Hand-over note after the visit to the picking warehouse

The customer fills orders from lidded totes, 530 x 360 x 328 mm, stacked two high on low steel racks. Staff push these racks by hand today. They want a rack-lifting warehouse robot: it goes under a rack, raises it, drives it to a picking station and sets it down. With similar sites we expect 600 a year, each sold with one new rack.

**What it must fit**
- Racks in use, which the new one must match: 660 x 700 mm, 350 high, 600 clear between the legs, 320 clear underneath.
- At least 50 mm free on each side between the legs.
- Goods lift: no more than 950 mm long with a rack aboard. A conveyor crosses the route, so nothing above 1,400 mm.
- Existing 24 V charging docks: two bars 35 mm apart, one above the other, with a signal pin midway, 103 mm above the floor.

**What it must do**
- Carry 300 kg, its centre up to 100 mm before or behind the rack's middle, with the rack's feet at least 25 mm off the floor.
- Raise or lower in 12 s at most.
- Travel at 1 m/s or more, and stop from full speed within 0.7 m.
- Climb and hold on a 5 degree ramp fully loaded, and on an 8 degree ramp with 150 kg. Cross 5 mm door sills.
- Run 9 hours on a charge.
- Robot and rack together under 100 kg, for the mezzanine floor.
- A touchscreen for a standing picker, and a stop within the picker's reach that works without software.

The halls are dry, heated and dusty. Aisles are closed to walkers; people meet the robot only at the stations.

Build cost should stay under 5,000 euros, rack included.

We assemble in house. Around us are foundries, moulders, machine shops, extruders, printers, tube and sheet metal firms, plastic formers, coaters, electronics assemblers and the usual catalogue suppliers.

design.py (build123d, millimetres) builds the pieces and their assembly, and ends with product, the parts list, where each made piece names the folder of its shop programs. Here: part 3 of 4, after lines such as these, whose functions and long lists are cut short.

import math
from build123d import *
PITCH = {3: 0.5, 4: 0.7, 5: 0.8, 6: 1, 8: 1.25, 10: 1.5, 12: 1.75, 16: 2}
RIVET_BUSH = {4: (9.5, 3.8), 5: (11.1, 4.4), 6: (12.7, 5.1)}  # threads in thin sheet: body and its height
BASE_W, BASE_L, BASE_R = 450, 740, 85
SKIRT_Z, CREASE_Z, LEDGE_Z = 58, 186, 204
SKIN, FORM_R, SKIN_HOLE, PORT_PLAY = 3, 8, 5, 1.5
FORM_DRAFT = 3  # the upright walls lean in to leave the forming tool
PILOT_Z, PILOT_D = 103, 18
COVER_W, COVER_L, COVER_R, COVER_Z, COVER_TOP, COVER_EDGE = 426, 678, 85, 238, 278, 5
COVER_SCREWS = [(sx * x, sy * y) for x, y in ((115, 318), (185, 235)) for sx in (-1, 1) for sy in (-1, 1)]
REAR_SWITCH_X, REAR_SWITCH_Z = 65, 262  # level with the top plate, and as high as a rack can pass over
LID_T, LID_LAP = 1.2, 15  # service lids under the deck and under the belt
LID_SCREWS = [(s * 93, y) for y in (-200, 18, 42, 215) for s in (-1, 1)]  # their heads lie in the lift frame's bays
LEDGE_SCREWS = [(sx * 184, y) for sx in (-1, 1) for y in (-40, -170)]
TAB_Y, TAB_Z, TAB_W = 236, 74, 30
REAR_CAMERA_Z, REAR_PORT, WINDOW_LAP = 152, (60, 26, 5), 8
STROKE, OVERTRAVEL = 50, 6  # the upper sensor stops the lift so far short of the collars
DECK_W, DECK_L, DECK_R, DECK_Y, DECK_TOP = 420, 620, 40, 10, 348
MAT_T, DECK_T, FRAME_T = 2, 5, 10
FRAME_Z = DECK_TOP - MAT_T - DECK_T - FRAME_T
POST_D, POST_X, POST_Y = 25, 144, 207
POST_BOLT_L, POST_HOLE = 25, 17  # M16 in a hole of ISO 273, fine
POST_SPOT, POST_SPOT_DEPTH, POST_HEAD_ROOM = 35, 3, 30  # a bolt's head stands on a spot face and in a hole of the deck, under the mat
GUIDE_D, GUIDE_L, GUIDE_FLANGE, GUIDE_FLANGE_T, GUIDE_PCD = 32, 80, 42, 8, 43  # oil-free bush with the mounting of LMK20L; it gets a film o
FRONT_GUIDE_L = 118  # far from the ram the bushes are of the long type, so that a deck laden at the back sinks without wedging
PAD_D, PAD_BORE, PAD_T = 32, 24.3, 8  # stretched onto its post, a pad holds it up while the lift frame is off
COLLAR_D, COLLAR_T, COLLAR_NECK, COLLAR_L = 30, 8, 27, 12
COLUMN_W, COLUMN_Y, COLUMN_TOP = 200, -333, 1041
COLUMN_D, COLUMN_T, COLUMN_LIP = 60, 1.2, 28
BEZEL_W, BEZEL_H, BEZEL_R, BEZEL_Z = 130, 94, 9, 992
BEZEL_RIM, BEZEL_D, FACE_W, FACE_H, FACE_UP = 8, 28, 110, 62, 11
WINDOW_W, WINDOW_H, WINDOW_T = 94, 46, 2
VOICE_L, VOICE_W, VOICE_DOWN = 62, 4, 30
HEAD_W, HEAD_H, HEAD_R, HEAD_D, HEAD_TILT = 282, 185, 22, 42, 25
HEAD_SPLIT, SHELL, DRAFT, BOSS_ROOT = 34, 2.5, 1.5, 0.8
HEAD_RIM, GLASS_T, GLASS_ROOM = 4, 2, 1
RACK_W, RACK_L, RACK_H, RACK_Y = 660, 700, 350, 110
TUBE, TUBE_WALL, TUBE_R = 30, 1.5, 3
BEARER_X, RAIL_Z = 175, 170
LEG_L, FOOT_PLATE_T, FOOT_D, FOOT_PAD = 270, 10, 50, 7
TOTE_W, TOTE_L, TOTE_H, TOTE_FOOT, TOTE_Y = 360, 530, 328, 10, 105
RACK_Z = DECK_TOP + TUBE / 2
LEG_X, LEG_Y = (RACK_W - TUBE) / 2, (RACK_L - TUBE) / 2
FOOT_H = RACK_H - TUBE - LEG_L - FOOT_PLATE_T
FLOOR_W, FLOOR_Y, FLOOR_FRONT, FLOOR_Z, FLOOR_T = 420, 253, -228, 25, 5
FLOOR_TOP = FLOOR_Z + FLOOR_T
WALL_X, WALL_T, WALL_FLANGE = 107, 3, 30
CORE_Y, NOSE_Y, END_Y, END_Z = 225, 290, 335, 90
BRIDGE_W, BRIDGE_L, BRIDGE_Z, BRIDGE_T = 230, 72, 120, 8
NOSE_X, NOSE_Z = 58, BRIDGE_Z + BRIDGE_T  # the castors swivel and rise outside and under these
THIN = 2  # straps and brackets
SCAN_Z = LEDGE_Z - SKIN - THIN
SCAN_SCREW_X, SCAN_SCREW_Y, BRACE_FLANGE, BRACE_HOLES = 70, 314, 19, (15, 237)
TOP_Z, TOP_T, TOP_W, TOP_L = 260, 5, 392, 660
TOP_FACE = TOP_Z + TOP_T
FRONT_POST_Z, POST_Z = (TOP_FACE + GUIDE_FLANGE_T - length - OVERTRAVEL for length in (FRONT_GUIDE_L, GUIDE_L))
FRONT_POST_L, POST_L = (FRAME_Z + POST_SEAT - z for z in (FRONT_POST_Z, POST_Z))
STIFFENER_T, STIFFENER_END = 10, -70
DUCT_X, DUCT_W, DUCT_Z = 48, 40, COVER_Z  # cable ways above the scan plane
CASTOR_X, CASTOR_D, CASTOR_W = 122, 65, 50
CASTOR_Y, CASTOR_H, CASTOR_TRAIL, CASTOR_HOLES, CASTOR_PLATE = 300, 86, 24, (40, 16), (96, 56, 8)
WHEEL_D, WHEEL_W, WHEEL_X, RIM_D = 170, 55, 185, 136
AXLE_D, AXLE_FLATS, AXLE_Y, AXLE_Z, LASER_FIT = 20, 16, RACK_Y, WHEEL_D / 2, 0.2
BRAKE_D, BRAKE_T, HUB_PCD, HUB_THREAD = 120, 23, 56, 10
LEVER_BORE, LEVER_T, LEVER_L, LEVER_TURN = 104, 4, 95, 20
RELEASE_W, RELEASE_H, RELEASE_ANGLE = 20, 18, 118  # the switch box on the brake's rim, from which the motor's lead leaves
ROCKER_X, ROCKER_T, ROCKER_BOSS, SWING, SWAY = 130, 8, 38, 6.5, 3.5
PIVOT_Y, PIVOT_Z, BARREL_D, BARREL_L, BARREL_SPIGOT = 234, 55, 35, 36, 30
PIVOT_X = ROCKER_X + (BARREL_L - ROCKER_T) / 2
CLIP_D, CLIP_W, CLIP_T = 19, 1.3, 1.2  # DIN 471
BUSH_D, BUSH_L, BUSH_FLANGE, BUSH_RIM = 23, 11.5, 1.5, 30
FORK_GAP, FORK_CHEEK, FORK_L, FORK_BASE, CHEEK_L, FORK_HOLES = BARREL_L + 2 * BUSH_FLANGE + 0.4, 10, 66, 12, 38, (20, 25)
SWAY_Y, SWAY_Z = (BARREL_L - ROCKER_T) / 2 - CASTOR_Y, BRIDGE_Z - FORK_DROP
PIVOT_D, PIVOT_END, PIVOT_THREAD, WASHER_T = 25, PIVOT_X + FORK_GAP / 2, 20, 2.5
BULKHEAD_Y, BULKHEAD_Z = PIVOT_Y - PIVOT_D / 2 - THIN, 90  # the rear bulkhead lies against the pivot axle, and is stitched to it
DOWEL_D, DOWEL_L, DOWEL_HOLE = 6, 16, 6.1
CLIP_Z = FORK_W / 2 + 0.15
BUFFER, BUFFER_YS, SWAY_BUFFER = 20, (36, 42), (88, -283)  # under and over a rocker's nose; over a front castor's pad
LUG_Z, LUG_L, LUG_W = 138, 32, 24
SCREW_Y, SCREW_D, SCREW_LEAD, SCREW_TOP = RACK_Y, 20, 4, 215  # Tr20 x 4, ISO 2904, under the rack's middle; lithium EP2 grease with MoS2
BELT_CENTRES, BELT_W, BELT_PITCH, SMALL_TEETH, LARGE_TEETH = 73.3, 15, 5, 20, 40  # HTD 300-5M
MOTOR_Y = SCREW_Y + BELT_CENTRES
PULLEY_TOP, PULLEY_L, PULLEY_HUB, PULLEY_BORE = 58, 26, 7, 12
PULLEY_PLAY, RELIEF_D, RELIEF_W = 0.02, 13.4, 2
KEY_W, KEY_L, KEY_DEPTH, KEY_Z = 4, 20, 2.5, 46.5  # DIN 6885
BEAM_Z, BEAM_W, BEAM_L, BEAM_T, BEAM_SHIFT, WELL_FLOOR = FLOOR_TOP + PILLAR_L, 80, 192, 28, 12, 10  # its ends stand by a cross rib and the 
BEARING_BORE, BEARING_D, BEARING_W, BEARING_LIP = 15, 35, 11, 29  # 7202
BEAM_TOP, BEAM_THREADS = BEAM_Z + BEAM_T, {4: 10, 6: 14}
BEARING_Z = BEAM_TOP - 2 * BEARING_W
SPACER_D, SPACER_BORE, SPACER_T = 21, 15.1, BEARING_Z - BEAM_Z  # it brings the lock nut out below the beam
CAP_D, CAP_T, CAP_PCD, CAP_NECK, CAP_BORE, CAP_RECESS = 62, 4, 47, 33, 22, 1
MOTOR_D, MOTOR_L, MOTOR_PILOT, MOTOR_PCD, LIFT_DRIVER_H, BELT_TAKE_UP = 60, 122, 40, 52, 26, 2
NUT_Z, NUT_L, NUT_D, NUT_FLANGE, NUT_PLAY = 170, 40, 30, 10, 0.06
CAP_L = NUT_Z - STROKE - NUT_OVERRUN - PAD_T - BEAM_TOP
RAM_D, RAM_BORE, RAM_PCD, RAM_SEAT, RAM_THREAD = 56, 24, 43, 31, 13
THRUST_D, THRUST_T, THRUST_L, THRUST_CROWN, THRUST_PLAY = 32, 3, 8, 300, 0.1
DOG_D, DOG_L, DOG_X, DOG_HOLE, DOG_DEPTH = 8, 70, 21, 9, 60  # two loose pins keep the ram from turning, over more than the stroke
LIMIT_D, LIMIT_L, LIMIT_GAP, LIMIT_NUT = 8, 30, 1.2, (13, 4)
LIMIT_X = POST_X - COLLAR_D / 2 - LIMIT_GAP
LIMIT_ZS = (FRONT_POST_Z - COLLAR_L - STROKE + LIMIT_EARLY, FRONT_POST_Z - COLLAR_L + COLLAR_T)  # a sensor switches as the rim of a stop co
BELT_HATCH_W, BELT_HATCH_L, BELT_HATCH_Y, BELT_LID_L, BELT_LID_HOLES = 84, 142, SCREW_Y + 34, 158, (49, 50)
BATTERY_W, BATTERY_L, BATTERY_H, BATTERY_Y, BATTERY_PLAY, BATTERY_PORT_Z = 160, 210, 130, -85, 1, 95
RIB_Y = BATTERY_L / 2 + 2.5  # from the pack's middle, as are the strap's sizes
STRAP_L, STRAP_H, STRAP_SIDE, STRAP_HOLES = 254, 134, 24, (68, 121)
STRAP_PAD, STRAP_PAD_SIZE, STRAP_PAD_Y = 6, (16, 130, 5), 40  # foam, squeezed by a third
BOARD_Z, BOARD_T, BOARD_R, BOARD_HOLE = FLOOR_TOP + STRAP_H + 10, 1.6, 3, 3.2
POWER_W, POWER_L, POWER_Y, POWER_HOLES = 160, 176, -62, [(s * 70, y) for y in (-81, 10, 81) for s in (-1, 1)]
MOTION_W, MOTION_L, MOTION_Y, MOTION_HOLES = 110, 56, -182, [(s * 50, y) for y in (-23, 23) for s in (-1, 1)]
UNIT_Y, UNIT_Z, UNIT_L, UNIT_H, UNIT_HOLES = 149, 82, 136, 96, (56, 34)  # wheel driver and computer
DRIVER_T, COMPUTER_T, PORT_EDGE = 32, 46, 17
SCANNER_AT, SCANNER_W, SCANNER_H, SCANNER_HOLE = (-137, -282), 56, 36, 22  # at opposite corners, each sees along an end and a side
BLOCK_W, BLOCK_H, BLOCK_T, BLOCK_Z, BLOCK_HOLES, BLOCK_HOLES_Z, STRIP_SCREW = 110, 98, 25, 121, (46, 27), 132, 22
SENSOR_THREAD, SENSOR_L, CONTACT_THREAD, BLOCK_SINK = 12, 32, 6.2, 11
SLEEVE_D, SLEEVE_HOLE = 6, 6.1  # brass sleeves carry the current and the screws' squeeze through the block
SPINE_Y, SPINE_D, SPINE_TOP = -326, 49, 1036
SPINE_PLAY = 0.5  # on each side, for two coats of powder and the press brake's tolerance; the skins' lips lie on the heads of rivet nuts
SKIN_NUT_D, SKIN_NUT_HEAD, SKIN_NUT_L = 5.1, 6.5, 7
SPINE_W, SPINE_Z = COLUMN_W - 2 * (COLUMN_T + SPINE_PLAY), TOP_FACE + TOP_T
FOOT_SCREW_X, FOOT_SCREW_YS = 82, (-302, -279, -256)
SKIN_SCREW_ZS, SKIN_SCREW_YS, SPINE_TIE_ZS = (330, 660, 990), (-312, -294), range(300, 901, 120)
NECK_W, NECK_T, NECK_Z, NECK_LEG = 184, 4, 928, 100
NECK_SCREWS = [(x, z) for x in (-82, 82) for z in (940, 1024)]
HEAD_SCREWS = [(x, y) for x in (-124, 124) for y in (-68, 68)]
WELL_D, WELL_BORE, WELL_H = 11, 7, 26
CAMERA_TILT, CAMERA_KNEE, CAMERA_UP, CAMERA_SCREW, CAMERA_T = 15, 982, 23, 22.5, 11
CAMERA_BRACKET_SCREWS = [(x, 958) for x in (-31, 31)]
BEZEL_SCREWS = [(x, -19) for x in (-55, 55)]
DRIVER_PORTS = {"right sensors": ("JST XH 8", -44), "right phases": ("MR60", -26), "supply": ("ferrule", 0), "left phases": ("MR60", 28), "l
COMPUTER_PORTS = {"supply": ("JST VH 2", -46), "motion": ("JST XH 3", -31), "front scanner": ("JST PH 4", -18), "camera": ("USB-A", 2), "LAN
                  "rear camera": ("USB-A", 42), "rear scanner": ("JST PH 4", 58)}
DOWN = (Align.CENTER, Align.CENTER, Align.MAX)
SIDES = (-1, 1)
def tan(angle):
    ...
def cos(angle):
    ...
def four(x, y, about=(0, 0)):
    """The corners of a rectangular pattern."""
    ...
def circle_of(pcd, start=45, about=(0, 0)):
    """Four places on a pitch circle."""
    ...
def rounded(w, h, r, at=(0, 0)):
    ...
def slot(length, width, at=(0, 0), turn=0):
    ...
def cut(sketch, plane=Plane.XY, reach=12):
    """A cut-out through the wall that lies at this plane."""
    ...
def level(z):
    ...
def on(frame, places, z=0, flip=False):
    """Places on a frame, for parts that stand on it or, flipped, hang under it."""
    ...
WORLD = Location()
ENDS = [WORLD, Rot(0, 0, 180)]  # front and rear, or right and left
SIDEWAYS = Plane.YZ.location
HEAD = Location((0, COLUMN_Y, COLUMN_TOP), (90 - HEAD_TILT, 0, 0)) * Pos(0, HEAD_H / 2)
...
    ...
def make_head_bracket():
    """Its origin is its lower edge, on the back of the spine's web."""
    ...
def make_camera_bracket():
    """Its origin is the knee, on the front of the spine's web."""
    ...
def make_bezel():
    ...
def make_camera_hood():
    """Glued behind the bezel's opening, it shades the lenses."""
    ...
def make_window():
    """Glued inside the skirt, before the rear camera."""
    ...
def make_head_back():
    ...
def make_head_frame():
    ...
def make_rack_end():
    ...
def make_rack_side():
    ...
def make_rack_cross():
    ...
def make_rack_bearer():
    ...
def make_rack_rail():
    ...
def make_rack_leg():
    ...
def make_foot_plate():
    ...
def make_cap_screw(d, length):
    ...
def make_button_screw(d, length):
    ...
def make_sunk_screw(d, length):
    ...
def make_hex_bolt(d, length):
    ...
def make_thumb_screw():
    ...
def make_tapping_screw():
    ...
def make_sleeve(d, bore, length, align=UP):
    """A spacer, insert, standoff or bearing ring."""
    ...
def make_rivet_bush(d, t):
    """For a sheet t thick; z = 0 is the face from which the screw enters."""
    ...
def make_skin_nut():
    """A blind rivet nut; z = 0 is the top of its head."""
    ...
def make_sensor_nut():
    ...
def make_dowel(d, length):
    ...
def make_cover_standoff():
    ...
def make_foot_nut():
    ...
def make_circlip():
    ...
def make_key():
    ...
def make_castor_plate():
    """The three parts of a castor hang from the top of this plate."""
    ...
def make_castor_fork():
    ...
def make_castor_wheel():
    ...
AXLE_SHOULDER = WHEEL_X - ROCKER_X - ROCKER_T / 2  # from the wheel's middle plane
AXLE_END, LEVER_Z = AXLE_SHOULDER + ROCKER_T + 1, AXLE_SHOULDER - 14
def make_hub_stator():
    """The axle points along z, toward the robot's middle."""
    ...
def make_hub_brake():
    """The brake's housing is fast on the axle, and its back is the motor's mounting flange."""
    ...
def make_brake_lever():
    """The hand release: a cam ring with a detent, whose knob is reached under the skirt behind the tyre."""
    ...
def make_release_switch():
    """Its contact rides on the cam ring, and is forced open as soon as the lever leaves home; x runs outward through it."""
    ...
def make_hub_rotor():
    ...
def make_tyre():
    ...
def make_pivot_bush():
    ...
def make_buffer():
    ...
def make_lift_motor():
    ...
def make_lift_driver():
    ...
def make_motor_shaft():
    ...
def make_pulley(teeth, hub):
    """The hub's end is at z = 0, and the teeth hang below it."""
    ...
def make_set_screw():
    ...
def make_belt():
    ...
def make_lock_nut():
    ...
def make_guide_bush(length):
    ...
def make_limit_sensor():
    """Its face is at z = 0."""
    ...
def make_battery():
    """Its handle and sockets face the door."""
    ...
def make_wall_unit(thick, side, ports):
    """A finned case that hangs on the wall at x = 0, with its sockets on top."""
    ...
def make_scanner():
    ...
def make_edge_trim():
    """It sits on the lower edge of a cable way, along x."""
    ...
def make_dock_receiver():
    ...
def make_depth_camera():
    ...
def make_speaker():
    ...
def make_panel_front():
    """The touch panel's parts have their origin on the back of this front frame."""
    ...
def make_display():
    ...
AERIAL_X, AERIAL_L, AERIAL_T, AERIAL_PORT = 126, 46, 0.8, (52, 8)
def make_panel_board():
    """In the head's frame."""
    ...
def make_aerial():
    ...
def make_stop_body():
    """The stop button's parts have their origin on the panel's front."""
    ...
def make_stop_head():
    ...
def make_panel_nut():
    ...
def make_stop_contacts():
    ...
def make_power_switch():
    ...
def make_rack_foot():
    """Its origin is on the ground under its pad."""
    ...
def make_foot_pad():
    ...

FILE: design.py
def make_tote():
    rim, sill, recess, wall = 55, 26, 8, 2
    middle = (TOTE_FOOT + sill + TOTE_H - rim) / 2
    high = TOTE_H - rim - sill - TOTE_FOOT
    with BuildPart() as tote:
        extrude(level(TOTE_FOOT) * rounded(TOTE_W, TOTE_L, 8), amount=TOTE_H - TOTE_FOOT)
        extrude(rounded(TOTE_W - 13, TOTE_L - 13, 5), amount=TOTE_FOOT)
        extrude(level(TOTE_H) * rounded(TOTE_W - 12, TOTE_L - 12, 5), amount=-TOTE_FOOT, mode=Mode.SUBTRACT)  # the next tote's foot stands in here
        extrude(level(3) * rounded(TOTE_W - 2 * (recess + wall), TOTE_L - 2 * (recess + wall), 3), amount=TOTE_H - TOTE_FOOT - 3 - wall, mode=Mode.SUBTRACT)
        cut(slot(TOTE_L - 24, wall, turn=90), level(TOTE_H - TOTE_FOOT))  # where the lid's two flaps meet
        ends = [Plane(end * Plane.XZ.offset(TOTE_L / 2).location) for end in ENDS]
        sides = [Plane(end * Plane.YZ.offset(TOTE_W / 2).location) for end in ENDS]
        with BuildSketch(*ends):  # swing-in end walls between toothed corner posts
            with Locations((0, middle)):
                Rectangle(TOTE_W - 40, high)
                with GridLocations(0, high / 3, 1, 3):
                    Rectangle(TOTE_W - 26, high / 6)
                with GridLocations(TOTE_W - 110, 0, 2, 1):
                    Rectangle(5, high, mode=Mode.SUBTRACT)
        extrude(amount=-recess, mode=Mode.SUBTRACT)
        with BuildSketch(*sides):  # ribbed long walls that fold along their middle
            with Locations((0, middle)):
                with GridLocations(166, high / 2 + 4, 3, 2):
                    Rectangle(160, high / 2 - 12)
                Rectangle(TOTE_L - 40, 2)
        extrude(amount=-recess, mode=Mode.SUBTRACT)
        for faces, wide, z, tall in ((ends, TOTE_W, TOTE_FOOT + sill / 2, sill - 10), (sides, TOTE_L, TOTE_FOOT + sill / 2, sill - 10), (sides, TOTE_L, TOTE_H - rim / 2 - 3, rim - 20)):
            with BuildSketch(*faces):  # channels in the sill and the top frame
                with Locations((0, z)):
                    Rectangle(wide - 36, tall)
            extrude(amount=-4, mode=Mode.SUBTRACT)
        cut(rounded(110, 30, 12, (0, TOTE_H - rim - 25)), Plane.XZ, TOTE_L)
    return tote.part


if __name__ == "__main__":
    cap = {size: make_cap_screw(*size) for size in ((3, 6), (4, 10), (4, 12), (4, 30), (5, 8), (5, 18), (5, 20), (6, 12), (6, 14))}
    button = {size: make_button_screw(*size) for size in ((3, 6), (3, 8), (4, 6), (4, 8), (4, 10), (5, 10), (5, 12), (6, 12), (6, 20), (6, 50), (8, 16), (8, 20), (8, 25), (10, 20))}
    NUTS = {"Top nut": (6, WALL_T), "Block nut": (5, WALL_T), "Plate nut": (4, WALL_T), "Tab nut": (4, WALL_T),
            "Brace nut": (5, THIN), "Strap nut": (5, THIN), "Neck nut": (5, THIN), "Ledge nut": (4, THIN), "Web nut": (4, THIN)}  # rivet bushes: thread, sheet
    nut = {name: make_rivet_bush(*size) for name, size in NUTS.items()}
    cross_rib, skirt_tab = make_cross_rib(), make_skirt_tab()
    castor_plate, castor_fork, castor_wheel = make_castor_plate(), make_castor_fork(), make_castor_wheel()
    scanner_plate, rocker, tote = make_scanner_plate(), make_rocker(), make_tote()

    TAB_HEEL = BASE_W / 2 - SKIN + (SKIRT_Z - FLOOR_TOP) * tan(FORM_DRAFT)
    BEAM_PIVOT = Location((0, SWAY_Y, SWAY_Z), (90, 0, 0))
    PIVOTS = [*[Pos(s * PIVOT_X, PIVOT_Y, PIVOT_Z) * SIDEWAYS for s in SIDES], BEAM_PIVOT]
    AXLE_ENDS = [at for s in SIDES for at in on(SIDEWAYS, [(PIVOT_Y, PIVOT_Z)], s * PIVOT_END, s < 0)]
    HUBS = [Plane((s * WHEEL_X, AXLE_Y, AXLE_Z), (0, 1, 0), (-s, 0, 0)).location for s in SIDES]
    RELEASES = [hub * Rot(0, 0, -s * RELEASE_ANGLE) for hub, s in zip(HUBS, SIDES)]
    BOTH_WAYS = [WORLD, Rot(0, 180, 0)]
    SCREW, MOTOR, PACK = Pos(0, SCREW_Y), Pos(0, MOTOR_Y), Pos(0, BATTERY_Y, FLOOR_TOP)
    LIMITS = [(-POST_Y, z) for z in LIMIT_ZS]
    COLLARS = on(WORLD, FRONT_POSTS, FRONT_POST_Z - COLLAR_L) + on(WORLD, REAR_POSTS, POST_Z - COLLAR_L)
    SKIN_SCREWS = [at for y in SKIN_SCREW_YS for s in SIDES for at in on(SIDEWAYS, [(y, z) for z in SKIN_SCREW_ZS], s * COLUMN_W / 2, s < 0)]
    DOOR_NUTS = [seat * Pos(0, 0, SPINE_PLAY) for seats in DOOR_SEATS for seat in seats]
    REAR_WINDOW = SKIRTS[1] * Location((0, -BASE_L / 2, 0), (90 - FORM_DRAFT, 0, 0)) * Pos(0, REAR_CAMERA_Z - SKIRT_Z, -SKIN * cos(FORM_DRAFT) - WINDOW_T)
    TAB_SCREWS = [skirt * seat for skirt in SKIRTS for seat in TAB_SEATS]
    REAR_STOP, SWITCH = on(Pos(0, 0, COVER_Z) * REAR_PANEL, [(REAR_SWITCH_X, 0), (-REAR_SWITCH_X, 0)])
    STOPS = [HEAD * STOP_SEAT, REAR_STOP]
    PANEL = HEAD * Pos(0, 0, HEAD_D - GLASS_T)
    RACK, ALONG = Pos(0, RACK_Y, RACK_Z), Rot(0, 0, 90)
    LEGS, GROUND = four(LEG_X, LEG_Y, (0, RACK_Y)), DECK_TOP + TUBE - RACK_H

    assembly = Compound(children=[
        Pos(0, 0, FLOOR_Z) * make_floor_plate(),  # Floor plate-1
        Pos(-WALL_X, 0, FLOOR_TOP) * make_right_side_wall(),  # Right side wall-1
        Pos(WALL_X, 0, FLOOR_TOP) * make_left_side_wall(),  # Left side wall-1
        Pos(0, SWAY_Y, BRIDGE_Z) * make_castor_bridge(),  # Castor bridge-1
        Pos(0, BULKHEAD_Y, FLOOR_TOP) * make_rear_bulkhead(),  # Rear bulkhead-1
        Pos(0, PIVOT_Y, PIVOT_Z) * SIDEWAYS * make_pivot_axle(),  # Pivot axle-1
        *[Pos(0, BUFFER_YS[1], LUG_Z) * side * Pos(WALL_X + WALL_T, 0) * make_buffer_lug() for side in ENDS[::-1]],  # Buffer lug

        *[PACK * end * Pos(0, RIB_Y) * cross_rib for end in ENDS[::-1]],  # Cross rib
        Pos(0, -END_Y, END_Z) * make_end_plate(),  # End plate-1
        ENDS[1] * Pos(0, -END_Y, NOSE_Z) * make_tail_plate(),  # Tail plate-1
        *[end * Pos(0, -TAB_Y, FLOOR_TOP) * side * Pos(TAB_HEEL, 0) * skirt_tab for end in ENDS for side in ENDS[::-1]],  # Skirt tab
        *[at * nut["Strap nut"] for at in on(WORLD, STRAP_SCREWS, FLOOR_TOP + STRAP_H)],  # Strap nut
        *[at * nut["Top nut"] for at in on(WORLD, TOP_SCREWS, TOP_Z)],  # Top nut
        *[at * nut["Block nut"] for at in on(DOCK, BLOCK_SCREWS)],  # Block nut
        *[at * nut["Plate nut"] for end in ENDS for at in on(end, PLATE_SCREWS, SCAN_Z)],  # Plate nut
        *[at * Pos(0, 0, -SKIN) * nut["Tab nut"] for at in TAB_SCREWS],  # Tab nut
        *[at * castor_plate for at in on(WORLD, CASTORS, CASTOR_H)],  # Castor plate
        *[at * castor_fork for at in on(WORLD, CASTORS, CASTOR_H)],  # Castor fork
        *[at * SIDEWAYS * castor_wheel for at in on(Pos(0, -CASTOR_TRAIL), CASTORS, CASTOR_D / 2)],  # Castor wheel
        *[at * cap[6, 12] for at in on(WORLD, CASTOR_SCREWS, CASTOR_H - 4, True)],  # Castor screw
        *[at * make_buffer() for at in on(WORLD, FLOOR_BUFFERS, FLOOR_TOP) + on(WORLD, LUG_BUFFERS, LUG_Z, True) + on(WORLD, BRIDGE_BUFFERS, BRIDGE_Z, True)],  # Buffer
        *[at * button[6, 12] for at in on(WORLD, FLOOR_BUFFERS, FLOOR_Z, True) + on(WORLD, LUG_BUFFERS, LUG_Z + FLOOR_T)],  # Buffer screw
        *[at * cap[6, 14] for at in on(WORLD, BRIDGE_BUFFERS, NOSE_Z)],  # Bridge screw
        FORK * make_pivot_fork(),  # Pivot fork-1
        *[at * make_dowel(DOWEL_D, DOWEL_L) for at in on(FORK, FORK_DOWELS, FORK_BASE - DOWEL_L)],  # Fork dowel
        *[at * button[6, 20] for at in on(FORK, four(*FORK_HOLES), -BRIDGE_T, True)],  # Fork screw
        *[Pos(s * ROCKER_X, PIVOT_Y, PIVOT_Z) * SIDEWAYS * rocker for s in SIDES],  # Rocker
        BEAM_PIVOT * Pos(0, 0, (BARREL_L - ROCKER_T) / 2) * make_castor_beam(),  # Castor beam-1
        *[at * flip * Pos(0, 0, -BARREL_L / 2) * make_rocker_barrel() for at, flip in zip(PIVOTS, 2 * BOTH_WAYS[::-1])],  # Rocker barrel
        *[at * end * make_castor_pad() for at, end in zip(on(WORLD, CASTORS, CASTOR_H), 2 * ENDS[::-1])],  # Castor pad
        *[at * flip * Pos(0, 0, BARREL_L / 2) * make_pivot_bush() for at in PIVOTS for flip in BOTH_WAYS],  # Pivot bush
        BEAM_PIVOT * make_pivot_pin(),  # Pivot pin-1
        *[BEAM_PIVOT * flip * Pos(0, 0, CLIP_Z + (CLIP_W - CLIP_T) / 2) * make_circlip() for flip in BOTH_WAYS],  # Circlip
        *[at * make_sleeve(BUSH_RIM, 10.5, WASHER_T) for at in AXLE_ENDS],  # Axle washer
        *[at * Pos(0, 0, WASHER_T) * button[10, 20] for at in AXLE_ENDS],  # Axle screw
        *[at * make_hub_stator() for at in HUBS],  # Hub stator
        *[at * make_hub_rotor() for at in HUBS],  # Hub rotor
        *[at * make_tyre() for at in HUBS],  # Tyre
        *[at * make_hub_brake() for at in HUBS],  # Hub brake
        *[at * make_brake_lever() for at in HUBS],  # Brake lever
        *[at * make_release_switch() for at in RELEASES],  # Release switch
        *[at * button[8, 16] for hub in HUBS for at in on(hub, circle_of(HUB_PCD), AXLE_SHOULDER + ROCKER_T)],  # Hub screw
        *[at * make_pillar() for at in on(WORLD, PILLARS, FLOOR_TOP)],  # Pillar
        *[at * button[6, 50] for at in on(WORLD, PILLARS, FLOOR_Z, True)],  # Pillar screw
        SCREW * Pos(0, 0, BEAM_Z) * make_lift_beam(),  # Lift beam-1
        *[SCREW * Pos(0, 0, BEARING_Z + k * BEARING_W) * make_sleeve(BEARING_D, 21.5, BEARING_W) for k in (0, 1)],  # Bearing outer ring
        *[SCREW * Pos(0, 0, BEARING_Z + k * BEARING_W) * make_sleeve(21.4, BEARING_BORE, BEARING_W) for k in (0, 1)],  # Bearing inner ring
        SCREW * Pos(0, 0, BEAM_TOP) * make_bearing_cap(),  # Bearing cap-1
        SCREW * Pos(0, 0, BEAM_TOP + CAP_L) * make_nut_pad(),  # Nut pad-1
        *[at * cap[4, 12] for at in on(SCREW, circle_of(CAP_PCD), BEAM_TOP + CAP_T)],  # Cap screw
        SCREW * Pos(0, 0, BEAM_TOP) * make_lead_screw(),  # Lead screw-1
        SCREW * Pos(0, 0, BEARING_Z - SPACER_T) * make_bearing_spacer(),  # Bearing spacer-1
        SCREW * Pos(0, 0, BEARING_Z - SPACER_T) * make_lock_nut(),  # Lock nut-1
        MOTOR * Pos(0, 0, BEAM_Z + WELL_FLOOR) * make_lift_motor(),  # Lift motor-1
        MOTOR * Pos(0, 0, BEAM_Z + WELL_FLOOR) * make_motor_shaft(),  # Lift motor shaft-1
        MOTOR * Pos(0, 0, BEAM_Z + WELL_FLOOR + MOTOR_L) * make_lift_driver(),  # Lift driver-1
        *[at * cap[5, 18] for at in on(MOTOR, MOTOR_SCREWS, BEAM_Z, True)],  # Motor screw
        *[at * Pos(PULLEY_BORE / 2 - KEY_DEPTH, 0, KEY_Z) * make_key() for at in (SCREW, MOTOR)],  # Key
        SCREW * Pos(0, 0, PULLEY_TOP) * make_pulley(LARGE_TEETH, 32),  # Screw pulley-1
        MOTOR * Pos(0, 0, PULLEY_TOP) * make_pulley(SMALL_TEETH, 26),  # Motor pulley-1
        *[at * Pos(PULLEY_BORE / 2 - KEY_DEPTH + KEY_W + 6, 0, PULLEY_TOP - PULLEY_HUB / 2) * SIDEWAYS * make_set_screw() for at in (SCREW, MOTOR)],  # Set screw
        SCREW * Pos(0, 0, PULLEY_TOP - PULLEY_L + 2) * make_belt(),  # Belt-1
        Pos(0, BELT_HATCH_Y, FLOOR_Z - LID_T) * make_belt_lid(),  # Belt lid-1
        *[at * button[4, 6] for at in on(WORLD, BELT_LID_SCREWS, FLOOR_Z - LID_T, True)],  # Belt lid screw
        SCREW * Pos(0, 0, NUT_Z) * make_lift_nut(),  # Lift nut-1
        SCREW * Pos(0, 0, NUT_Z + NUT_FLANGE) * make_ram(),  # Ram-1
        SCREW * Pos(0, 0, FRAME_Z - THRUST_T) * make_thrust_button(),  # Thrust button-1
        *[at * cap[5, 20] for at in on(SCREW, circle_of(RAM_PCD), NUT_Z, True)],  # Flange screw
        *[at * make_limit_sensor() for at in on(SIDEWAYS, LIMITS, -LIMIT_X)],  # Limit sensor
        *[at * make_sensor_nut() for at in on(SIDEWAYS, LIMITS, -WALL_X) + on(SIDEWAYS, LIMITS, -WALL_X - WALL_T, True)],  # Sensor nut
        PACK * make_battery(),  # Battery-1
        PACK * make_battery_strap(),  # Battery strap-1
        *[PACK * Pos(0, s * STRAP_PAD_Y, STRAP_H - STRAP_PAD) * ALONG * make_battery_pad() for s in SIDES],  # Battery pad
        PACK * Pos(KEEPER_X, 0) * make_battery_keeper(),  # Battery keeper-1
        *[at * make_thumb_screw() for at in on(WORLD, KEEPER_SCREWS, FLOOR_TOP + WALL_T)],  # Thumb screw
        *[at * button[5, 10] for at in on(WORLD, STRAP_SCREWS, FLOOR_TOP + STRAP_H + THIN)],  # Strap screw
        *[at * make_sleeve(4.2, 3, 10) for at in on(WORLD, BOARD_SCREWS, FLOOR_TOP + STRAP_H)],  # Board standoff
        Pos(0, POWER_Y, BOARD_Z) * make_power_board(),  # Power board-1
        Pos(0, MOTION_Y, BOARD_Z) * make_motion_board(),  # Motion board-1
        *[at * cap[3, 6] for at in on(WORLD, BOARD_SCREWS, BOARD_Z + BOARD_T)],  # Board screw
        Pos(WALL_X, UNIT_Y, UNIT_Z) * make_wall_unit(DRIVER_T, 1, DRIVER_PORTS),  # Wheel driver-1
        Pos(-WALL_X, UNIT_Y, UNIT_Z) * make_wall_unit(COMPUTER_T, -1, COMPUTER_PORTS),  # Computer-1
        *[at * cap[4, 10] for s in SIDES for at in on(SIDEWAYS, UNIT_SCREWS, s * (WALL_X + WALL_T), s < 0)],  # Unit screw
        DOCK * Pos(0, BLOCK_Z) * make_contact_block(),  # Contact block-1
        *[at * make_charging_strip() for at in on(DOCK, STRIPS, BLOCK_T)],  # Charging strip
        DOCK * Pos(0, PILOT_Z, BLOCK_T) * make_pilot_contact(),  # Pilot contact-1
        *[at * make_sleeve(SLEEVE_D, 4.3, BLOCK_T) for at in on(DOCK, CONTACT_SCREWS)],  # Contact sleeve
        *[at * cap[4, 30] for at in on(DOCK, CONTACT_SCREWS, 0, True)],  # Contact screw
        *[at * make_dock_receiver() for at in on(DOCK, SENSORS, BLOCK_T)],  # Dock receiver
        *[at * cap[5, 20] for at in on(DOCK, BLOCK_SCREWS, BLOCK_T - BLOCK_SINK)],  # Block screw
        *[end * Pos(0, 0, SCAN_Z) * scanner_plate for end in ENDS],  # Scanner plate
        *[at * nut["Ledge nut"] for end in ENDS for at in on(end, LEDGE_SCREWS, SCAN_Z + THIN)],  # Ledge nut
        *[at * nut["Brace nut"] for at in on(WORLD, four(*BRACE_HOLES), TOP_Z)],  # Brace nut
        *[Pos(-DUCT_X, s * (CORE_Y + 1 + THIN / 2), DUCT_Z) * make_edge_trim() for s in SIDES],  # Edge trim
        *[end * Pos(*SCANNER_AT, SCAN_Z + THIN) * make_scanner() for end in ENDS],  # Laser scanner
        *[at * button[3, 6] for end in ENDS for at in on(end, four(SCANNER_HOLE, SCANNER_HOLE, SCANNER_AT), SCAN_Z, True)],  # Scanner screw
        *[at * button[4, 8] for end in ENDS for at in on(end, PLATE_SCREWS, SCAN_Z + THIN)],  # Plate screw
        SKIRTS[0] * make_front_skirt(),  # Front skirt-1
        SKIRTS[1] * make_rear_skirt(),  # Rear skirt-1
        *[at * button[4, 8] for end in ENDS for at in on(end, LEDGE_SCREWS, LEDGE_Z)],  # Ledge screw
        *[at * button[4, 8] for at in TAB_SCREWS],  # Tab screw
        *[at * make_skin_nut() for at in DOOR_NUTS],  # Door nut
        DOOR * Pos(0, 0, SPINE_PLAY) * make_battery_door(),  # Battery door-1
        *[at * Pos(0, 0, LID_T) * button[3, 8] for at in DOOR_NUTS],  # Door screw
        REAR_WINDOW * make_window(),  # Window-1
        Pos(0, 0, TOP_Z) * make_top_plate(),  # Top plate-1
        *[Pos(0, 0, TOP_Z - STIFFENER_T / 2) * flip * Pos(FOOT_SCREW_X, 0) * make_stiffener() for flip in BOTH_WAYS[::-1]],  # Stiffener
        *[at * button[6, 12] for at in on(WORLD, TOP_SCREWS, TOP_FACE)],  # Top screw
        *[at * button[5, 12] for at in on(WORLD, four(*BRACE_HOLES), TOP_FACE)],  # Brace screw
        *[at * make_guide_bush(FRONT_GUIDE_L) for at in on(WORLD, FRONT_POSTS, TOP_FACE)],  # Front guide bush
        *[at * make_guide_bush(GUIDE_L) for at in on(WORLD, REAR_POSTS, TOP_FACE)],  # Guide bush
        *[at * cap[5, 8] for at in on(WORLD, GUIDE_SCREWS, TOP_FACE + GUIDE_FLANGE_T - 5)],  # Bushing screw
        *[at * make_guide_post(FRONT_POST_L) for at in on(WORLD, FRONT_POSTS, FRONT_POST_Z)],  # Front guide post
        *[at * make_guide_post(POST_L) for at in on(WORLD, REAR_POSTS, POST_Z)],  # Guide post
        *[at * make_stop_collar() for at in COLLARS],  # Stop collar
        *[at * Rot(180, 0, 0) * button[8, 25] for at in COLLARS],  # Collar screw
        *[at * make_deck_pad() for at in on(WORLD, POSTS, FRAME_Z - PAD_T)],  # Deck pad
        *[at * make_cover_standoff() for at in on(WORLD, COVER_SCREWS + LID_SCREWS, TOP_FACE)],  # Cover standoff
        Pos(0, 0, COVER_Z) * make_top_cover(),  # Top cover-1
        *[at * button[4, 8] for at in on(WORLD, COVER_SCREWS, COVER_TOP)],  # Cover screw
        Pos(0, 0, COVER_TOP) * make_front_lid(),  # Front lid-1
        Pos(0, 0, COVER_TOP) * make_rear_lid(),  # Rear lid-1
        *[at * button[4, 10] for at in on(WORLD, LID_SCREWS, COVER_TOP + LID_T)],  # Lid screw
        Pos(0, 0, FRAME_Z) * make_lift_frame(),  # Lift frame-1
        *[at * make_hex_bolt(16, POST_BOLT_L) for at in on(WORLD, POSTS, FRAME_Z + FRAME_T - POST_SPOT_DEPTH)],  # Post screw
        *[at * make_dowel(DOG_D, DOG_L) for at in on(SCREW, DOGS, FRAME_Z + FRAME_T - DOG_L)],  # Ram pin
        Pos(0, DECK_Y, FRAME_Z + FRAME_T) * make_deck(),  # Deck-1
        *[at * make_sunk_screw(5, 12) for at in on(WORLD, DECK_SCREWS, DECK_TOP - MAT_T)],  # Deck screw
        Pos(0, DECK_Y, DECK_TOP - MAT_T) * make_deck_mat(),  # Deck mat-1
        Pos(0, SPINE_Y, TOP_FACE) * make_column_foot(),  # Column foot-1
        Pos(0, SPINE_Y, SPINE_Z) * make_spine(),  # Spine-1
        *[at * Pos(0, 0, -COLUMN_T) * make_skin_nut() for at in SKIN_SCREWS],  # Skin nut
        *[at * nut["Neck nut"] for at in on(WEB, NECK_SCREWS, -THIN, True)],  # Neck nut
        *[at * button[8, 20] for at in on(WORLD, FOOT_SCREWS, SPINE_Z)],  # Column screw
        Pos(0, SPINE_Y, CAMERA_KNEE) * make_camera_bracket(),  # Camera bracket-1
        *[at * nut["Web nut"] for at in on(WEB, CAMERA_BRACKET_SCREWS, 0, True)],  # Web nut
        *[at * make_depth_camera() for at in (CAMERA * Pos(0, 0, THIN), TAIL)],  # Depth camera
        *[at * button[3, 6] for at in on(CAMERA, CAMERA_SCREWS, 0, True)],  # Camera screw
        *[at * button[3, 8] for at in on(TAIL, CAMERA_SCREWS, -WALL_T, True)],  # Tail screw
        WEB * Pos(0, BEZEL_Z - VOICE_DOWN, THIN) * make_speaker(),  # Speaker-1
        *[at * button[4, 8] for at in on(WEB, CAMERA_BRACKET_SCREWS, -THIN, True)],  # Web screw
        Pos(0, COLUMN_Y, COVER_TOP) * make_column_front(),  # Column front-1
        Pos(0, COLUMN_Y, COVER_TOP) * make_column_back(),  # Column back-1
        *[at * button[3, 8] for at in SKIN_SCREWS],  # Skin screw
        BEZEL * make_bezel(),  # Bezel-1
        BEZEL * Location((0, FACE_UP, BEZEL_D - SHELL), (180, 0, 0)) * make_camera_hood(),  # Camera hood-1
        *[at * make_tapping_screw() for at in on(BEZEL, BEZEL_SCREWS, -COLUMN_T, True)],  # Bezel screw
        Pos(0, SPINE_Y + THIN, NECK_Z) * make_head_bracket(),  # Head bracket-1
        *[at * button[5, 10] for at in on(WEB, NECK_SCREWS, -THIN - NECK_T, True)],  # Neck screw
        HEAD * make_head_back(),  # Head back-1
        *[at * make_sleeve(5, 4, 8, DOWN) for at in on(HEAD, HEAD_MOUNTS, 0, True)],  # Mount insert
        *[at * button[4, 10] for at in on(HEAD, HEAD_MOUNTS, -NECK_T, True)],  # Mount screw
        HEAD * make_head_frame(),  # Head frame-1
        *[at * make_sleeve(4, 3, 6, DOWN) for at in on(HEAD, HEAD_SCREWS, WELL_H, True)],  # Frame insert
        *[at * button[3, 8] for at in on(HEAD, HEAD_SCREWS, WELL_H - SHELL, True)],  # Head screw
        PANEL * make_panel_front(),  # Panel front-1
        PANEL * make_display(),  # Display-1
        HEAD * make_panel_board(),  # Panel board-1
        *[PANEL * Pos(s * AERIAL_X, 0, -SHELL) * make_aerial() for s in SIDES],  # Aerial
        *[at * make_stop_body() for at in STOPS],  # Stop body
        *[at * make_stop_head() for at in STOPS],  # Stop head
        *[at * make_stop_contacts() for at in STOPS],  # Stop contacts
        *[at * Pos(0, 0, -wall) * make_panel_nut() for at, wall in zip([*STOPS, SWITCH], (SHELL, SKIN, SKIN))],  # Panel nut
        SWITCH * make_power_switch(),  # Power switch-1
        *[RACK * end * Pos(0, -LEG_Y) * make_rack_end() for end in ENDS],  # Rack end
        *[RACK * end * Pos(LEG_X, 0) * ALONG * make_rack_side() for end in ENDS[::-1]],  # Rack side
        RACK * make_rack_cross(),  # Rack cross-1
        *[at * ALONG * make_rack_bearer() for at in on(RACK, four(BEARER_X, LEG_Y / 2))],  # Rack bearer
        *[at * Rot(0, 90, 0) * make_rack_leg() for at in on(WORLD, LEGS, DECK_TOP - LEG_L / 2)],  # Rack leg
        *[Pos(s * LEG_X, RACK_Y, RAIL_Z) * ALONG * make_rack_rail() for s in SIDES],  # Rack rail
        *[at * make_foot_plate() for at in on(WORLD, LEGS, GROUND + FOOT_H)],  # Foot plate
        *[at * make_rack_foot() for at in on(WORLD, LEGS, GROUND)],  # Rack foot
        *[at * make_foot_pad() for at in on(WORLD, LEGS, GROUND)],  # Foot pad
        *[at * make_foot_nut() for at in on(WORLD, LEGS, GROUND + FOOT_H - 5)],  # Foot nut
        *[Pos(0, TOTE_Y, DECK_TOP + TUBE + k * (TOTE_H - TOTE_FOOT)) * tote for k in (0, 1)],  # Tote
    ])

    # ------------------------------------------------------------ pieces
    def made(name, material, finish, **more):
        return {name: {"folder": name.lower().replace(" ", "_"), "material": material, "finish": finish, **more}}

    def bought(name, what, material, finish, grams, **more):
        return {name: {"bought": what, "material": material, "finish": finish, "grams": grams, **more}}

    def thread(d, start, end, male=False, pitch=None):
        return {"male": male, "d": d, "pitch": pitch or PITCH[d], "from": list(start), "to": list(end)}

    def tapped(d, places, z0, z1):
        return [thread(d, (x, y, z0), (x, y, z1)) for x, y in places]

    def copies(name, *numbers):
        """copies("Pin", 3) gives the first three; with more numbers, just those."""
        return [f"{name}-{k}" for k in (range(1, numbers[0] + 1) if len(numbers) == 1 else numbers)]

    def share(name, k, count):
        """The k-th set of so many copies."""
        return [f"{name}-{(k - 1) * count + n}" for n in range(1, count + 1)]

    CHASSIS, STEEL, SHEET, ALU, ALU_SHEET, BRASS = "structural steel S355", "mild steel S235", "steel DC01", "aluminium 6061-T6", "aluminium 5052-H32", "brass C360"
    BLACK, WHITE, YELLOW = "#17181a paint", "#ecebe8", "#f2cf00"
    HUB = "brushless hub motor 24 V 350 W, 20 N m, tyre 170 x 55, Hall sensors and 1024-line encoder, with spring-applied brake 20 N m, economiser and hand release with monitoring switch"
    CASTOR = "low twin-wheel swivel castor 65 x 50 polyurethane, 150 kg"
    GEARMOTOR = "brushless planetary gear motor 24 V 100 W, 20:1, 150 rpm, 5.7 N m, with CAN driver"
    BEARING = "angular-contact ball bearing 7202, 15 x 35 x 11"
    TOUCH = "10.1 inch Android touch panel 1280 x 800, open frame, 12 V 12 W"
    STOP = "emergency stop switch 16 mm, 30 mm low mushroom, twist release, 2 NC"
    FOOT = "levelling foot M10, chromed cone 50 with rubber pad"
    _, PULLEY_SHOULDER, JOURNAL, *_ = screw_stations()
    # Machine screws, standoffs and set screws go in with medium threadlocker, which is not drawn
    SCREWS = {
        "ISO4762 M3x6": ["Board screw"], "ISO4762 M4x10": ["Unit screw"], "ISO4762 M4x12": ["Cap screw"],
        "ISO4762 M4x30": ["Contact screw"], "ISO4762 M5x8": ["Bushing screw"], "ISO4762 M5x18": ["Motor screw"], "ISO4762 M5x20": ["Flange screw", "Block screw"],
        "ISO4762 M6x12": ["Castor screw"], "ISO4762 M6x14": ["Bridge screw"], "ISO7380 M3x6": ["Scanner screw", "Camera screw"], "ISO7380 M3x8": ["Head screw", "Skin screw", "Door screw", "Tail screw"],
        "ISO7380 M4x6": ["Belt lid screw"], "ISO7380 M4x8": ["Plate screw", "Ledge screw", "Web screw", "Tab screw", "Cover screw"], "ISO7380 M4x10": ["Lid screw", "Mount screw"],
        "ISO7380 M5x10": ["Strap screw", "Neck screw"], "ISO7380 M5x12": ["Brace screw"], "ISO7380 M6x12": ["Buffer screw", "Top screw"], "ISO7380 M6x20": ["Fork screw"],
        "ISO7380 M6x50": ["Pillar screw"], "ISO7380 M8x16": ["Hub screw"], "ISO7380 M8x20": ["Column screw"], "ISO7380 M8x25": ["Collar screw"], "ISO7380 M10x20": ["Axle screw"], "ISO10642 M5x12": ["Deck screw"],
        "ISO4026 M4x6": ["Set screw"], "TAPPING 2.9x9.5": ["Bezel screw"], "ISO4035 M10": ["Foot nut"], "ISO2338 6x16": ["Fork dowel"], "ISO2338 8x70": ["Ram pin"],
        "INSERT M4x8": ["Mount insert"], "INSERT M3x6": ["Frame insert"], "STANDOFF M3x10": ["Board standoff"]}
    BLACKENED = ("Cover screw", "Plate screw", "Bushing screw", "Deck screw")
    pieces = {
        **made("Floor plate", CHASSIS, BLACK), **made("Right side wall", CHASSIS, BLACK), **made("Left side wall", CHASSIS, BLACK), **made("Castor bridge", CHASSIS, BLACK), **made("Cross rib", CHASSIS, BLACK),
        **made("End plate", CHASSIS, BLACK), **made("Skirt tab", CHASSIS, BLACK), **made("Scanner plate", ALU_SHEET, BLACK), **made("Top plate", CHASSIS, BLACK), **made("Stiffener", CHASSIS, BLACK),
        **made("Tail plate", CHASSIS, BLACK), **made("Rear bulkhead", CHASSIS, BLACK), **made("Buffer lug", CHASSIS, BLACK), **made("Pivot axle", CHASSIS, BLACK),
        **made("Pivot fork", ALU, "aluminium"), **made("Pivot pin", "stainless steel 303", "stainless steel"),
        **made("Rocker", CHASSIS, BLACK), **made("Castor beam", CHASSIS, BLACK), **made("Rocker barrel", CHASSIS, BLACK), **made("Castor pad", CHASSIS, BLACK),
        **made("Pillar", ALU, "aluminium"), **made("Lift beam", ALU, "aluminium"), **made("Bearing cap", ALU, "aluminium"), **made("Nut pad", "rubber NBR", "black rubber"), **made("Bearing spacer", "stainless steel 303", "stainless steel"),

        **made("Lead screw", "steel C45", "steel", threads=[thread(BEARING_BORE, (0, 0, PULLEY_SHOULDER), (0, 0, JOURNAL - RELIEF_W), True, 1)]),
        **made("Lift nut", "phosphor bronze", "bronze"), **made("Thrust button", "steel C45", "zinc steel"), **made("Stop collar", CHASSIS, "zinc steel"),
        **made("Ram", ALU, "black anodised aluminium"), **made("Front guide post", "hardened shaft steel", "steel"), **made("Guide post", "hardened shaft steel", "steel"),
        **made("Deck pad", "rubber NBR", "black rubber"), **made("Lift frame", CHASSIS, BLACK), **made("Deck", ALU_SHEET, BLACK), **made("Deck mat", "rubber NBR", "#2a2b2e rubber"),
        **made("Battery strap", STEEL, "zinc steel"), **made("Battery keeper", STEEL, "zinc steel"), **made("Battery pad", "foam", "black foam"), **made("Power board", "FR4", "green"), **made("Motion board", "FR4", "green"),
        **made("Contact block", "acetal (POM)", "black plastic"), **made("Charging strip", BRASS, "nickel"), **made("Pilot contact", BRASS, "nickel"),
        **made("Front skirt", "ABS", YELLOW + " plastic"), **made("Rear skirt", "ABS", YELLOW + " plastic"), **made("Top cover", "ABS", WHITE + " plastic"),
        **made("Front lid", ALU_SHEET, WHITE + " paint"), **made("Rear lid", ALU_SHEET, WHITE + " paint"), **made("Belt lid", ALU_SHEET, BLACK), **made("Battery door", SHEET, YELLOW + " paint"),
        **made("Column foot", CHASSIS, BLACK), **made("Spine", CHASSIS, BLACK), **made("Camera bracket", STEEL, BLACK), **made("Head bracket", CHASSIS, BLACK),
        **made("Column front", ALU_SHEET, WHITE + " paint"), **made("Column back", ALU_SHEET, WHITE + " paint"), **made("Bezel", "ABS", YELLOW + " plastic"), **made("Camera hood", "ABS", "#101114 plastic"), **made("Window", "acrylic", "#101114 clear"),
        **made("Head back", "ABS", WHITE + " plastic"), **made("Head frame", "ABS", WHITE + " plastic"),
        **made("Rack end", STEEL, BLACK), **made("Rack side", STEEL, BLACK), **made("Rack cross", STEEL, BLACK), **made("Rack bearer", STEEL, BLACK),
        **made("Rack leg", STEEL, BLACK), **made("Rack rail", STEEL, BLACK), **made("Foot plate", STEEL, BLACK, threads=tapped(10, [(0, 0)], 0, FOOT_PLATE_T)),
        **{name: {"bought": size, **({"finish": "blackened steel"} if name in BLACKENED else {})} for size, names in SCREWS.items() for name in names},
        **bought("Castor plate", CASTOR, "steel", "zinc steel", 220), **bought("Castor fork", CASTOR, "steel", "blackened steel", 250), **bought("Castor wheel", CASTOR, "polyurethane", "#d8d6cf plastic", 170),
        **bought("Buffer", "rubber stop 20 x 20 with one M6 insert", "rubber", "black rubber", 12, threads=tapped(6, [(0, 0)], 0, 8)),
        **bought("Pivot bush", "flanged composite bush 20 x 23 x 11.5, flange 30", "mild steel strip with sintered bronze and PTFE lining", "tin-plated steel", 12),
        **bought("Circlip", "circlip DIN 471 20 x 1.2", "spring steel", "blackened steel", 1.3, flexible=True), **bought("Axle washer", "large washer ISO 7093 for M10, 30 x 2.5", "steel", "zinc steel", 12),
        **bought("Post screw", "hexagon bolt ISO 4017 M16 x 25, class 10.9, with thread lock, head turned down to 7.5", "steel", "zinc steel", 62, threads=[thread(16, (0, 0, 0), (0, 0, -POST_BOLT_L), True)]),
        **bought("Thumb screw", "knurled thumb screw DIN 464 M5 x 8, with locking patch", "steel", "zinc steel", 15, threads=[thread(5, (0, 0, 0), (0, 0, -8), True)]),
        **bought("Hub stator", HUB, "steel", "steel", 2500), **bought("Hub rotor", HUB, "aluminium", "aluminium", 1700), **bought("Tyre", HUB, "rubber", "black rubber", 550), **bought("Release switch", HUB, "pa6", "black plastic", 12),
        **bought("Hub brake", HUB, "steel", "zinc steel", 1300, threads=tapped(8, circle_of(HUB_PCD), AXLE_SHOULDER, AXLE_SHOULDER - HUB_THREAD)), **bought("Brake lever", HUB, "steel", "zinc steel", 140),
        **bought("Bearing outer ring", BEARING, "steel", "steel", 30), **bought("Bearing inner ring", BEARING, "steel", "steel", 15),
        **bought("Lock nut", "self-locking shaft nut M15 x 1 (KM2 size)", "steel", "steel", 10, threads=[thread(BEARING_BORE, (0, 0, 0), (0, 0, -5), False, 1)]),
        **bought("Lift motor", GEARMOTOR, "steel", "black paint", 1650, threads=tapped(5, MOTOR_SCREWS, 0, 10)),
        **bought("Lift motor shaft", GEARMOTOR, "steel", "steel", 45), **bought("Lift driver", GEARMOTOR, "aluminium", "aluminium", 120),
        **bought("Key", "parallel key DIN 6885 A 4 x 4 x 20", "steel", "steel", 2.4),
        **bought("Screw pulley", "timing pulley HTD 5M, 40 teeth, 15 mm belt, bore 12, keyway", "aluminium", "aluminium", 170, threads=[thread(4, (7.8, 0, -PULLEY_HUB / 2), (16, 0, -PULLEY_HUB / 2))]),
        **bought("Motor pulley", "timing pulley HTD 5M, 20 teeth, 15 mm belt, bore 12, keyway", "aluminium", "aluminium", 40, threads=[thread(4, (7.8, 0, -PULLEY_HUB / 2), (13, 0, -PULLEY_HUB / 2))]),
        **bought("Belt", "timing belt HTD 300-5M, 15 wide", "rubber", "black rubber", 18),
        **bought("Limit sensor", "inductive proximity sensor M8 x 1 x 30, flush, 2 mm, 12 V NPN, with lead", "stainless steel", "stainless steel", 15, threads=[thread(LIMIT_D, (0, 0, 0), (0, 0, LIMIT_L), True, 1)]),
        **bought("Sensor nut", "sensor lock nut M8 x 1", "brass", "nickel", 3, threads=[thread(LIMIT_D, (0, 0, 0), (0, 0, LIMIT_NUT[1]), False, 1)]),
        **bought("Front guide bush", "oil-free guide bush 25 x 32 x 118, bronze with graphite plugs and square flange, made to order", "phosphor bronze", "bronze", 375),
        **bought("Guide bush", "oil-free guide bush 25 x 32 x 80, bronze with graphite plugs and square flange, made to order", "phosphor bronze", "bronze", 270),
        **bought("Contact sleeve", "brass spacer sleeve M4 x 25, plain, outside 6", "brass", "brass", 3),
        **bought("Cover standoff", "hexagon standoff M4 x 10, male 6", "brass", "brass", 3.5, threads=[thread(4, (0, 0, 0), (0, 0, -6), True), thread(4, (0, 0, 10), (0, 0, 3))]),
        **bought("Battery", "LiFePO4 battery pack 24 V 30 Ah, IP66, with handle, SB50 socket, 40 A (80 A for 5 s) protection board, thermistor and charge counter on isolated CAN", "abs", "#27456e plastic", 7000),
        **bought("Wheel driver", "two-channel hub motor driver 24 V, 15 A (30 A peak) a channel, CAN, screw terminals for 10 mm2", "aluminium", "dark grey paint", 430, threads=[thread(4, (0, y, z), (-8, y, z)) for y, z in four(*UNIT_HOLES)]),
        **bought("Computer", "fanless navigation computer 12 V 18 W with inertial unit", "aluminium", "aluminium", 650, threads=[thread(4, (0, y, z), (8, y, z)) for y, z in four(*UNIT_HOLES)]),
        **bought("Laser scanner", "2D laser scanner 25 m, 5 V 2 W", "pc", "black plastic", 150, threads=tapped(3, four(SCANNER_HOLE, SCANNER_HOLE), 0, 6)),
        **bought("Edge trim", "self-adhesive rubber edge trim for 2 mm sheet, 28 long", "rubber", "black rubber", 1),
        **bought("Dock receiver", "infrared docking receiver M12, 5 V, with lead", "pc", "black plastic", 8, threads=[thread(SENSOR_THREAD, (0, 0, 0), (0, 0, -SENSOR_L), True, 1)]),
        **bought("Depth camera", "time-of-flight depth camera, USB-C, 5 V 2.5 W", "aluminium", "black paint", 45, threads=tapped(3, CAMERA_SCREWS, 0, 6)),
        **bought("Speaker", "self-adhesive box speaker 8 ohm 2 W, with lead", "abs", "black plastic", 9),
        **bought("Panel front", TOUCH, "pc", "#08080a plastic", 45), **bought("Display", TOUCH, "glass", "#97a3e6 plastic", 330), **bought("Panel board", TOUCH, "FR4", "green", 110),
        **bought("Aerial", "self-adhesive Wi-Fi and 4G aerial with U.FL lead", "FR4", "black plastic", 2),
        **bought("Stop body", STOP, "pa6", "black plastic", 5, threads=[thread(16, (0, 0, -9.5), (0, 0, -0.5), True, 1)]),
        **bought("Stop head", STOP, "pa6", "#e0262c plastic", 6), **bought("Stop contacts", STOP, "pa6", "grey plastic", 5),
        **bought("Panel nut", "ring nut M16 x 1", "pa6", "grey plastic", 1.5, threads=[thread(16, (0, 0, 0), (0, 0, -4), False, 1)]),
        **bought("Power switch", "latching push switch 16 mm, 36 V 5 A", "stainless steel", "stainless steel", 16, threads=[thread(16, (0, 0, -28), (0, 0, -0.5), True, 1)]),
        **bought("Rack foot", FOOT, "steel", "chrome", 110, threads=[thread(10, (0, 0, FOOT_H - 9), (0, 0, FOOT_H + 30), True)]), **bought("Foot pad", FOOT, "rubber", "#c8622c rubber", 16),
        **bought("Tote", "folding tote with lid, 530 x 360 x 328, 50 litres", "PP", "#1aa9e0 plastic", 2300, prop=True),
    }
    for name in ("Skin nut", "Door nut"):
        pieces |= bought(name, "knurled blind rivet nut M3, thin head 0.5", "steel", "zinc steel", 0.8, threads=tapped(3, [(0, 0)], 0, -SKIN_NUT_L))
    for name, (d, t) in NUTS.items():
        pieces |= bought(name, f"serrated rivet bush M{d} for {t} mm sheet", "steel", "zinc steel", round(0.00785 * nut[name].volume, 1), threads=tapped(d, [(0, 0)], 0, -t - RIVET_BUSH[d][1]))

    # ------------------------------------------------------------ bodies and joints
    def spot(frame, x=0, y=0, z=0):
        return list((frame * Pos(x, y, z)).position)

    def way(frame, x=0, y=0, z=1):
        return list((frame * Pos(x, y, z)).position - frame.position)

    X, Y, Z = [1, 0, 0], [0, 1, 0], [0, 0, 1]
    LEFT, FRONT, BELOW = [-1, 0, 0], [0, -1, 0], [0, 0, -1]
    HANDS = [(1, -1, "right"), (2, 1, "left")]  # copy, side in x, the robot's own side
    CORNERS = list(enumerate(("front right", "front left", "rear right", "rear left"), 1))
    GUIDE_POSTS, GUIDE_BUSHES = copies("Front guide post", 2) + copies("Guide post", 2), copies("Front guide bush", 2) + copies("Guide bush", 2)
    RACK_TUBES = [*copies("Rack end", 2), *copies("Rack side", 2), "Rack cross-1", *copies("Rack bearer", 4), *copies("Rack leg", 4), *copies("Rack rail", 2), *copies("Foot plate", 4)]
    bodies = {
        "chassis": ["Floor plate-1"],
        "deck": ["Lift frame-1", "Deck-1", "Deck mat-1", "Ram-1", "Lift nut-1", "Thrust button-1", *copies("Ram pin", 2), *copies("Deck screw", 6), *GUIDE_POSTS,
                 *[c for name in ("Flange screw", "Post screw", "Deck pad", "Stop collar", "Collar screw") for c in copies(name, 4)]],
        "lead screw": ["Lead screw-1", "Bearing spacer-1", "Lock nut-1", "Key-1", "Screw pulley-1", "Set screw-1", *copies("Bearing inner ring", 2)],
        "lift motor shaft": ["Lift motor shaft-1", "Key-2", "Motor pulley-1", "Set screw-2"],
        "rack": [*RACK_TUBES, *copies("Rack foot", 4), *copies("Foot pad", 4), *copies("Foot nut", 4), *copies("Tote", 2)],
        "head stop": ["Stop head-1"], "rear stop": ["Stop head-2"]}
    joints = [
        {"name": "lift", "type": "slide", "on": "chassis", "moves": "deck", "at": [0, SCREW_Y, NUT_Z], "axis": Z, "range": [-STROKE, OVERTRAVEL]},
        {"name": "lead screw", "type": "hinge", "on": "chassis", "moves": "lead screw", "at": [0, SCREW_Y, BEARING_Z + BEARING_W], "axis": Z},
        {"name": "lift motor", "type": "hinge", "on": "chassis", "moves": "lift motor shaft", "at": [0, MOTOR_Y, BEAM_Z + WELL_FLOOR], "axis": Z},
        # The rack lies on the mat by its weight, and stands on the floor once the deck has sunk from under it
        {"name": "rack", "type": "slide", "on": "deck", "moves": "rack", "at": [0, RACK_Y, DECK_TOP], "axis": Z, "range": [0, STROKE - GROUND], "loose": True},
        # Each stop button latches inside when it is pushed, and a twist frees it
        *[{"name": name, "type": "slide", "on": "chassis", "moves": name, "at": spot(at, z=5), "axis": way(at, z=-1), "range": [0, 4]} for name, at in zip(("head stop", "rear stop"), STOPS)]]
    stops = [{"joint": "lift", "at": OVERTRAVEL, "between": ["Stop collar-1", "Front guide bush-1"]}, {"joint": "lift", "at": -STROKE, "between": ["Deck pad-1", "Front guide bush-1"]}]

    def castor_seat(k):
        return [f"Castor pad-{k}", f"Castor plate-{k}", *share("Castor screw", k, 4)]

    # The floor moves the front castors by 7 each way.
    bodies["castor beam"] = ["Castor beam-1", "Rocker barrel-3", *share("Pivot bush", 3, 2), *castor_seat(1), *castor_seat(2)]
    joints += [{"name": "castor beam", "type": "hinge", "on": "chassis", "moves": "castor beam", "at": spot(BEAM_PIVOT), "axis": Y, "range": [-SWAY, SWAY], "holds_by": "load"}]
    for k, s, hand in HANDS:  # the floor moves each rocker: its wheel by 14 and its castor by 10 each way
        arm, axle = f"{hand} rocker", spot(HUBS[k - 1])
        bodies[arm] = [*[f"{name}-{k}" for name in ("Rocker", "Rocker barrel", "Hub stator", "Hub brake", "Release switch")], *share("Pivot bush", k, 2), *share("Hub screw", k, 4), *castor_seat(k + 2)]
        bodies[f"{hand} wheel"], bodies[f"{hand} brake release"] = [f"Hub rotor-{k}", f"Tyre-{k}"], [f"Brake lever-{k}"]
        joints += [{"name": arm, "type": "hinge", "on": "chassis", "moves": arm, "at": spot(PIVOTS[k - 1]), "axis": X, "range": [-SWING, SWING], "holds_by": "load"},
                   {"name": f"{hand} wheel", "type": "hinge", "on": arm, "moves": f"{hand} wheel", "at": axle, "axis": X},
                   {"name": f"{hand} brake release", "type": "hinge", "on": arm, "moves": f"{hand} brake release", "at": spot(HUBS[k - 1], z=LEVER_Z), "axis": X, "range": [-LEVER_TURN, 0],
                    "holds_by": [f"Brake lever-{k}", f"Hub brake-{k}"]}]
        stops += [{"joint": arm, "at": SWING, "between": [f"Rocker-{k}", f"Buffer-{k}"]}, {"joint": arm, "at": -SWING, "between": [f"Rocker-{k}", f"Buffer-{k + 2}"]},
                  {"joint": "castor beam", "at": -s * SWAY, "between": [f"Castor pad-{k}", f"Buffer-{k + 4}"]}]
    for (k, corner), (x, y), carrier in zip(CORNERS, CASTORS, ("castor beam", "castor beam", "right rocker", "left rocker")):
        bodies[f"{corner} fork"], bodies[f"{corner} castor"] = [f"Castor fork-{k}"], [f"Castor wheel-{k}"]
        joints += [{"name": f"{corner} swivel", "type": "hinge", "on": carrier, "moves": f"{corner} fork", "at": [x, y, CASTOR_H - 12], "axis": Z},
                   {"name": f"{corner} castor", "type": "hinge", "on": f"{corner} fork", "moves": f"{corner} castor", "at": [x, y - CASTOR_TRAIL, CASTOR_D / 2], "axis": X}]

    # Each sheet's rivet bushes and nuts, and the side from which they go in
    WALLS = ["Right side wall-1", "Left side wall-1"]
    BUSHED = {**{wall: [(share("Top nut", k, 4), BELOW)] for k, wall in enumerate(WALLS, 1)},
              **{f"Cross rib-{k}": [(share("Strap nut", k, 2), BELOW)] for k in (1, 2)},
              "End plate-1": [(share("Plate nut", 1, 2), BELOW), (copies("Block nut", 4), Y)], "Tail plate-1": [(share("Plate nut", 2, 2), BELOW)],
              **{f"Skirt tab-{k}": [([f"Tab nut-{k}"], way(at, z=-1))] for k, at in enumerate(TAB_SCREWS, 1)},
              **{f"Scanner plate-{k}": [(share("Ledge nut", k, 4) + share("Brace nut", k, 2), BELOW)] for k in (1, 2)},
              "Spine-1": [(copies("Neck nut", 4), FRONT), *[(share("Skin nut", k, 3) + share("Skin nut", k + 2, 3), [s, 0, 0]) for k, s, _ in HANDS]],
              **{skirt: [(share("Door nut", k, 2), way(DOOR))] for k, skirt in enumerate(("Front skirt-1", "Rear skirt-1"), 1)},
              "Camera bracket-1": [(copies("Web nut", 2), FRONT)]}
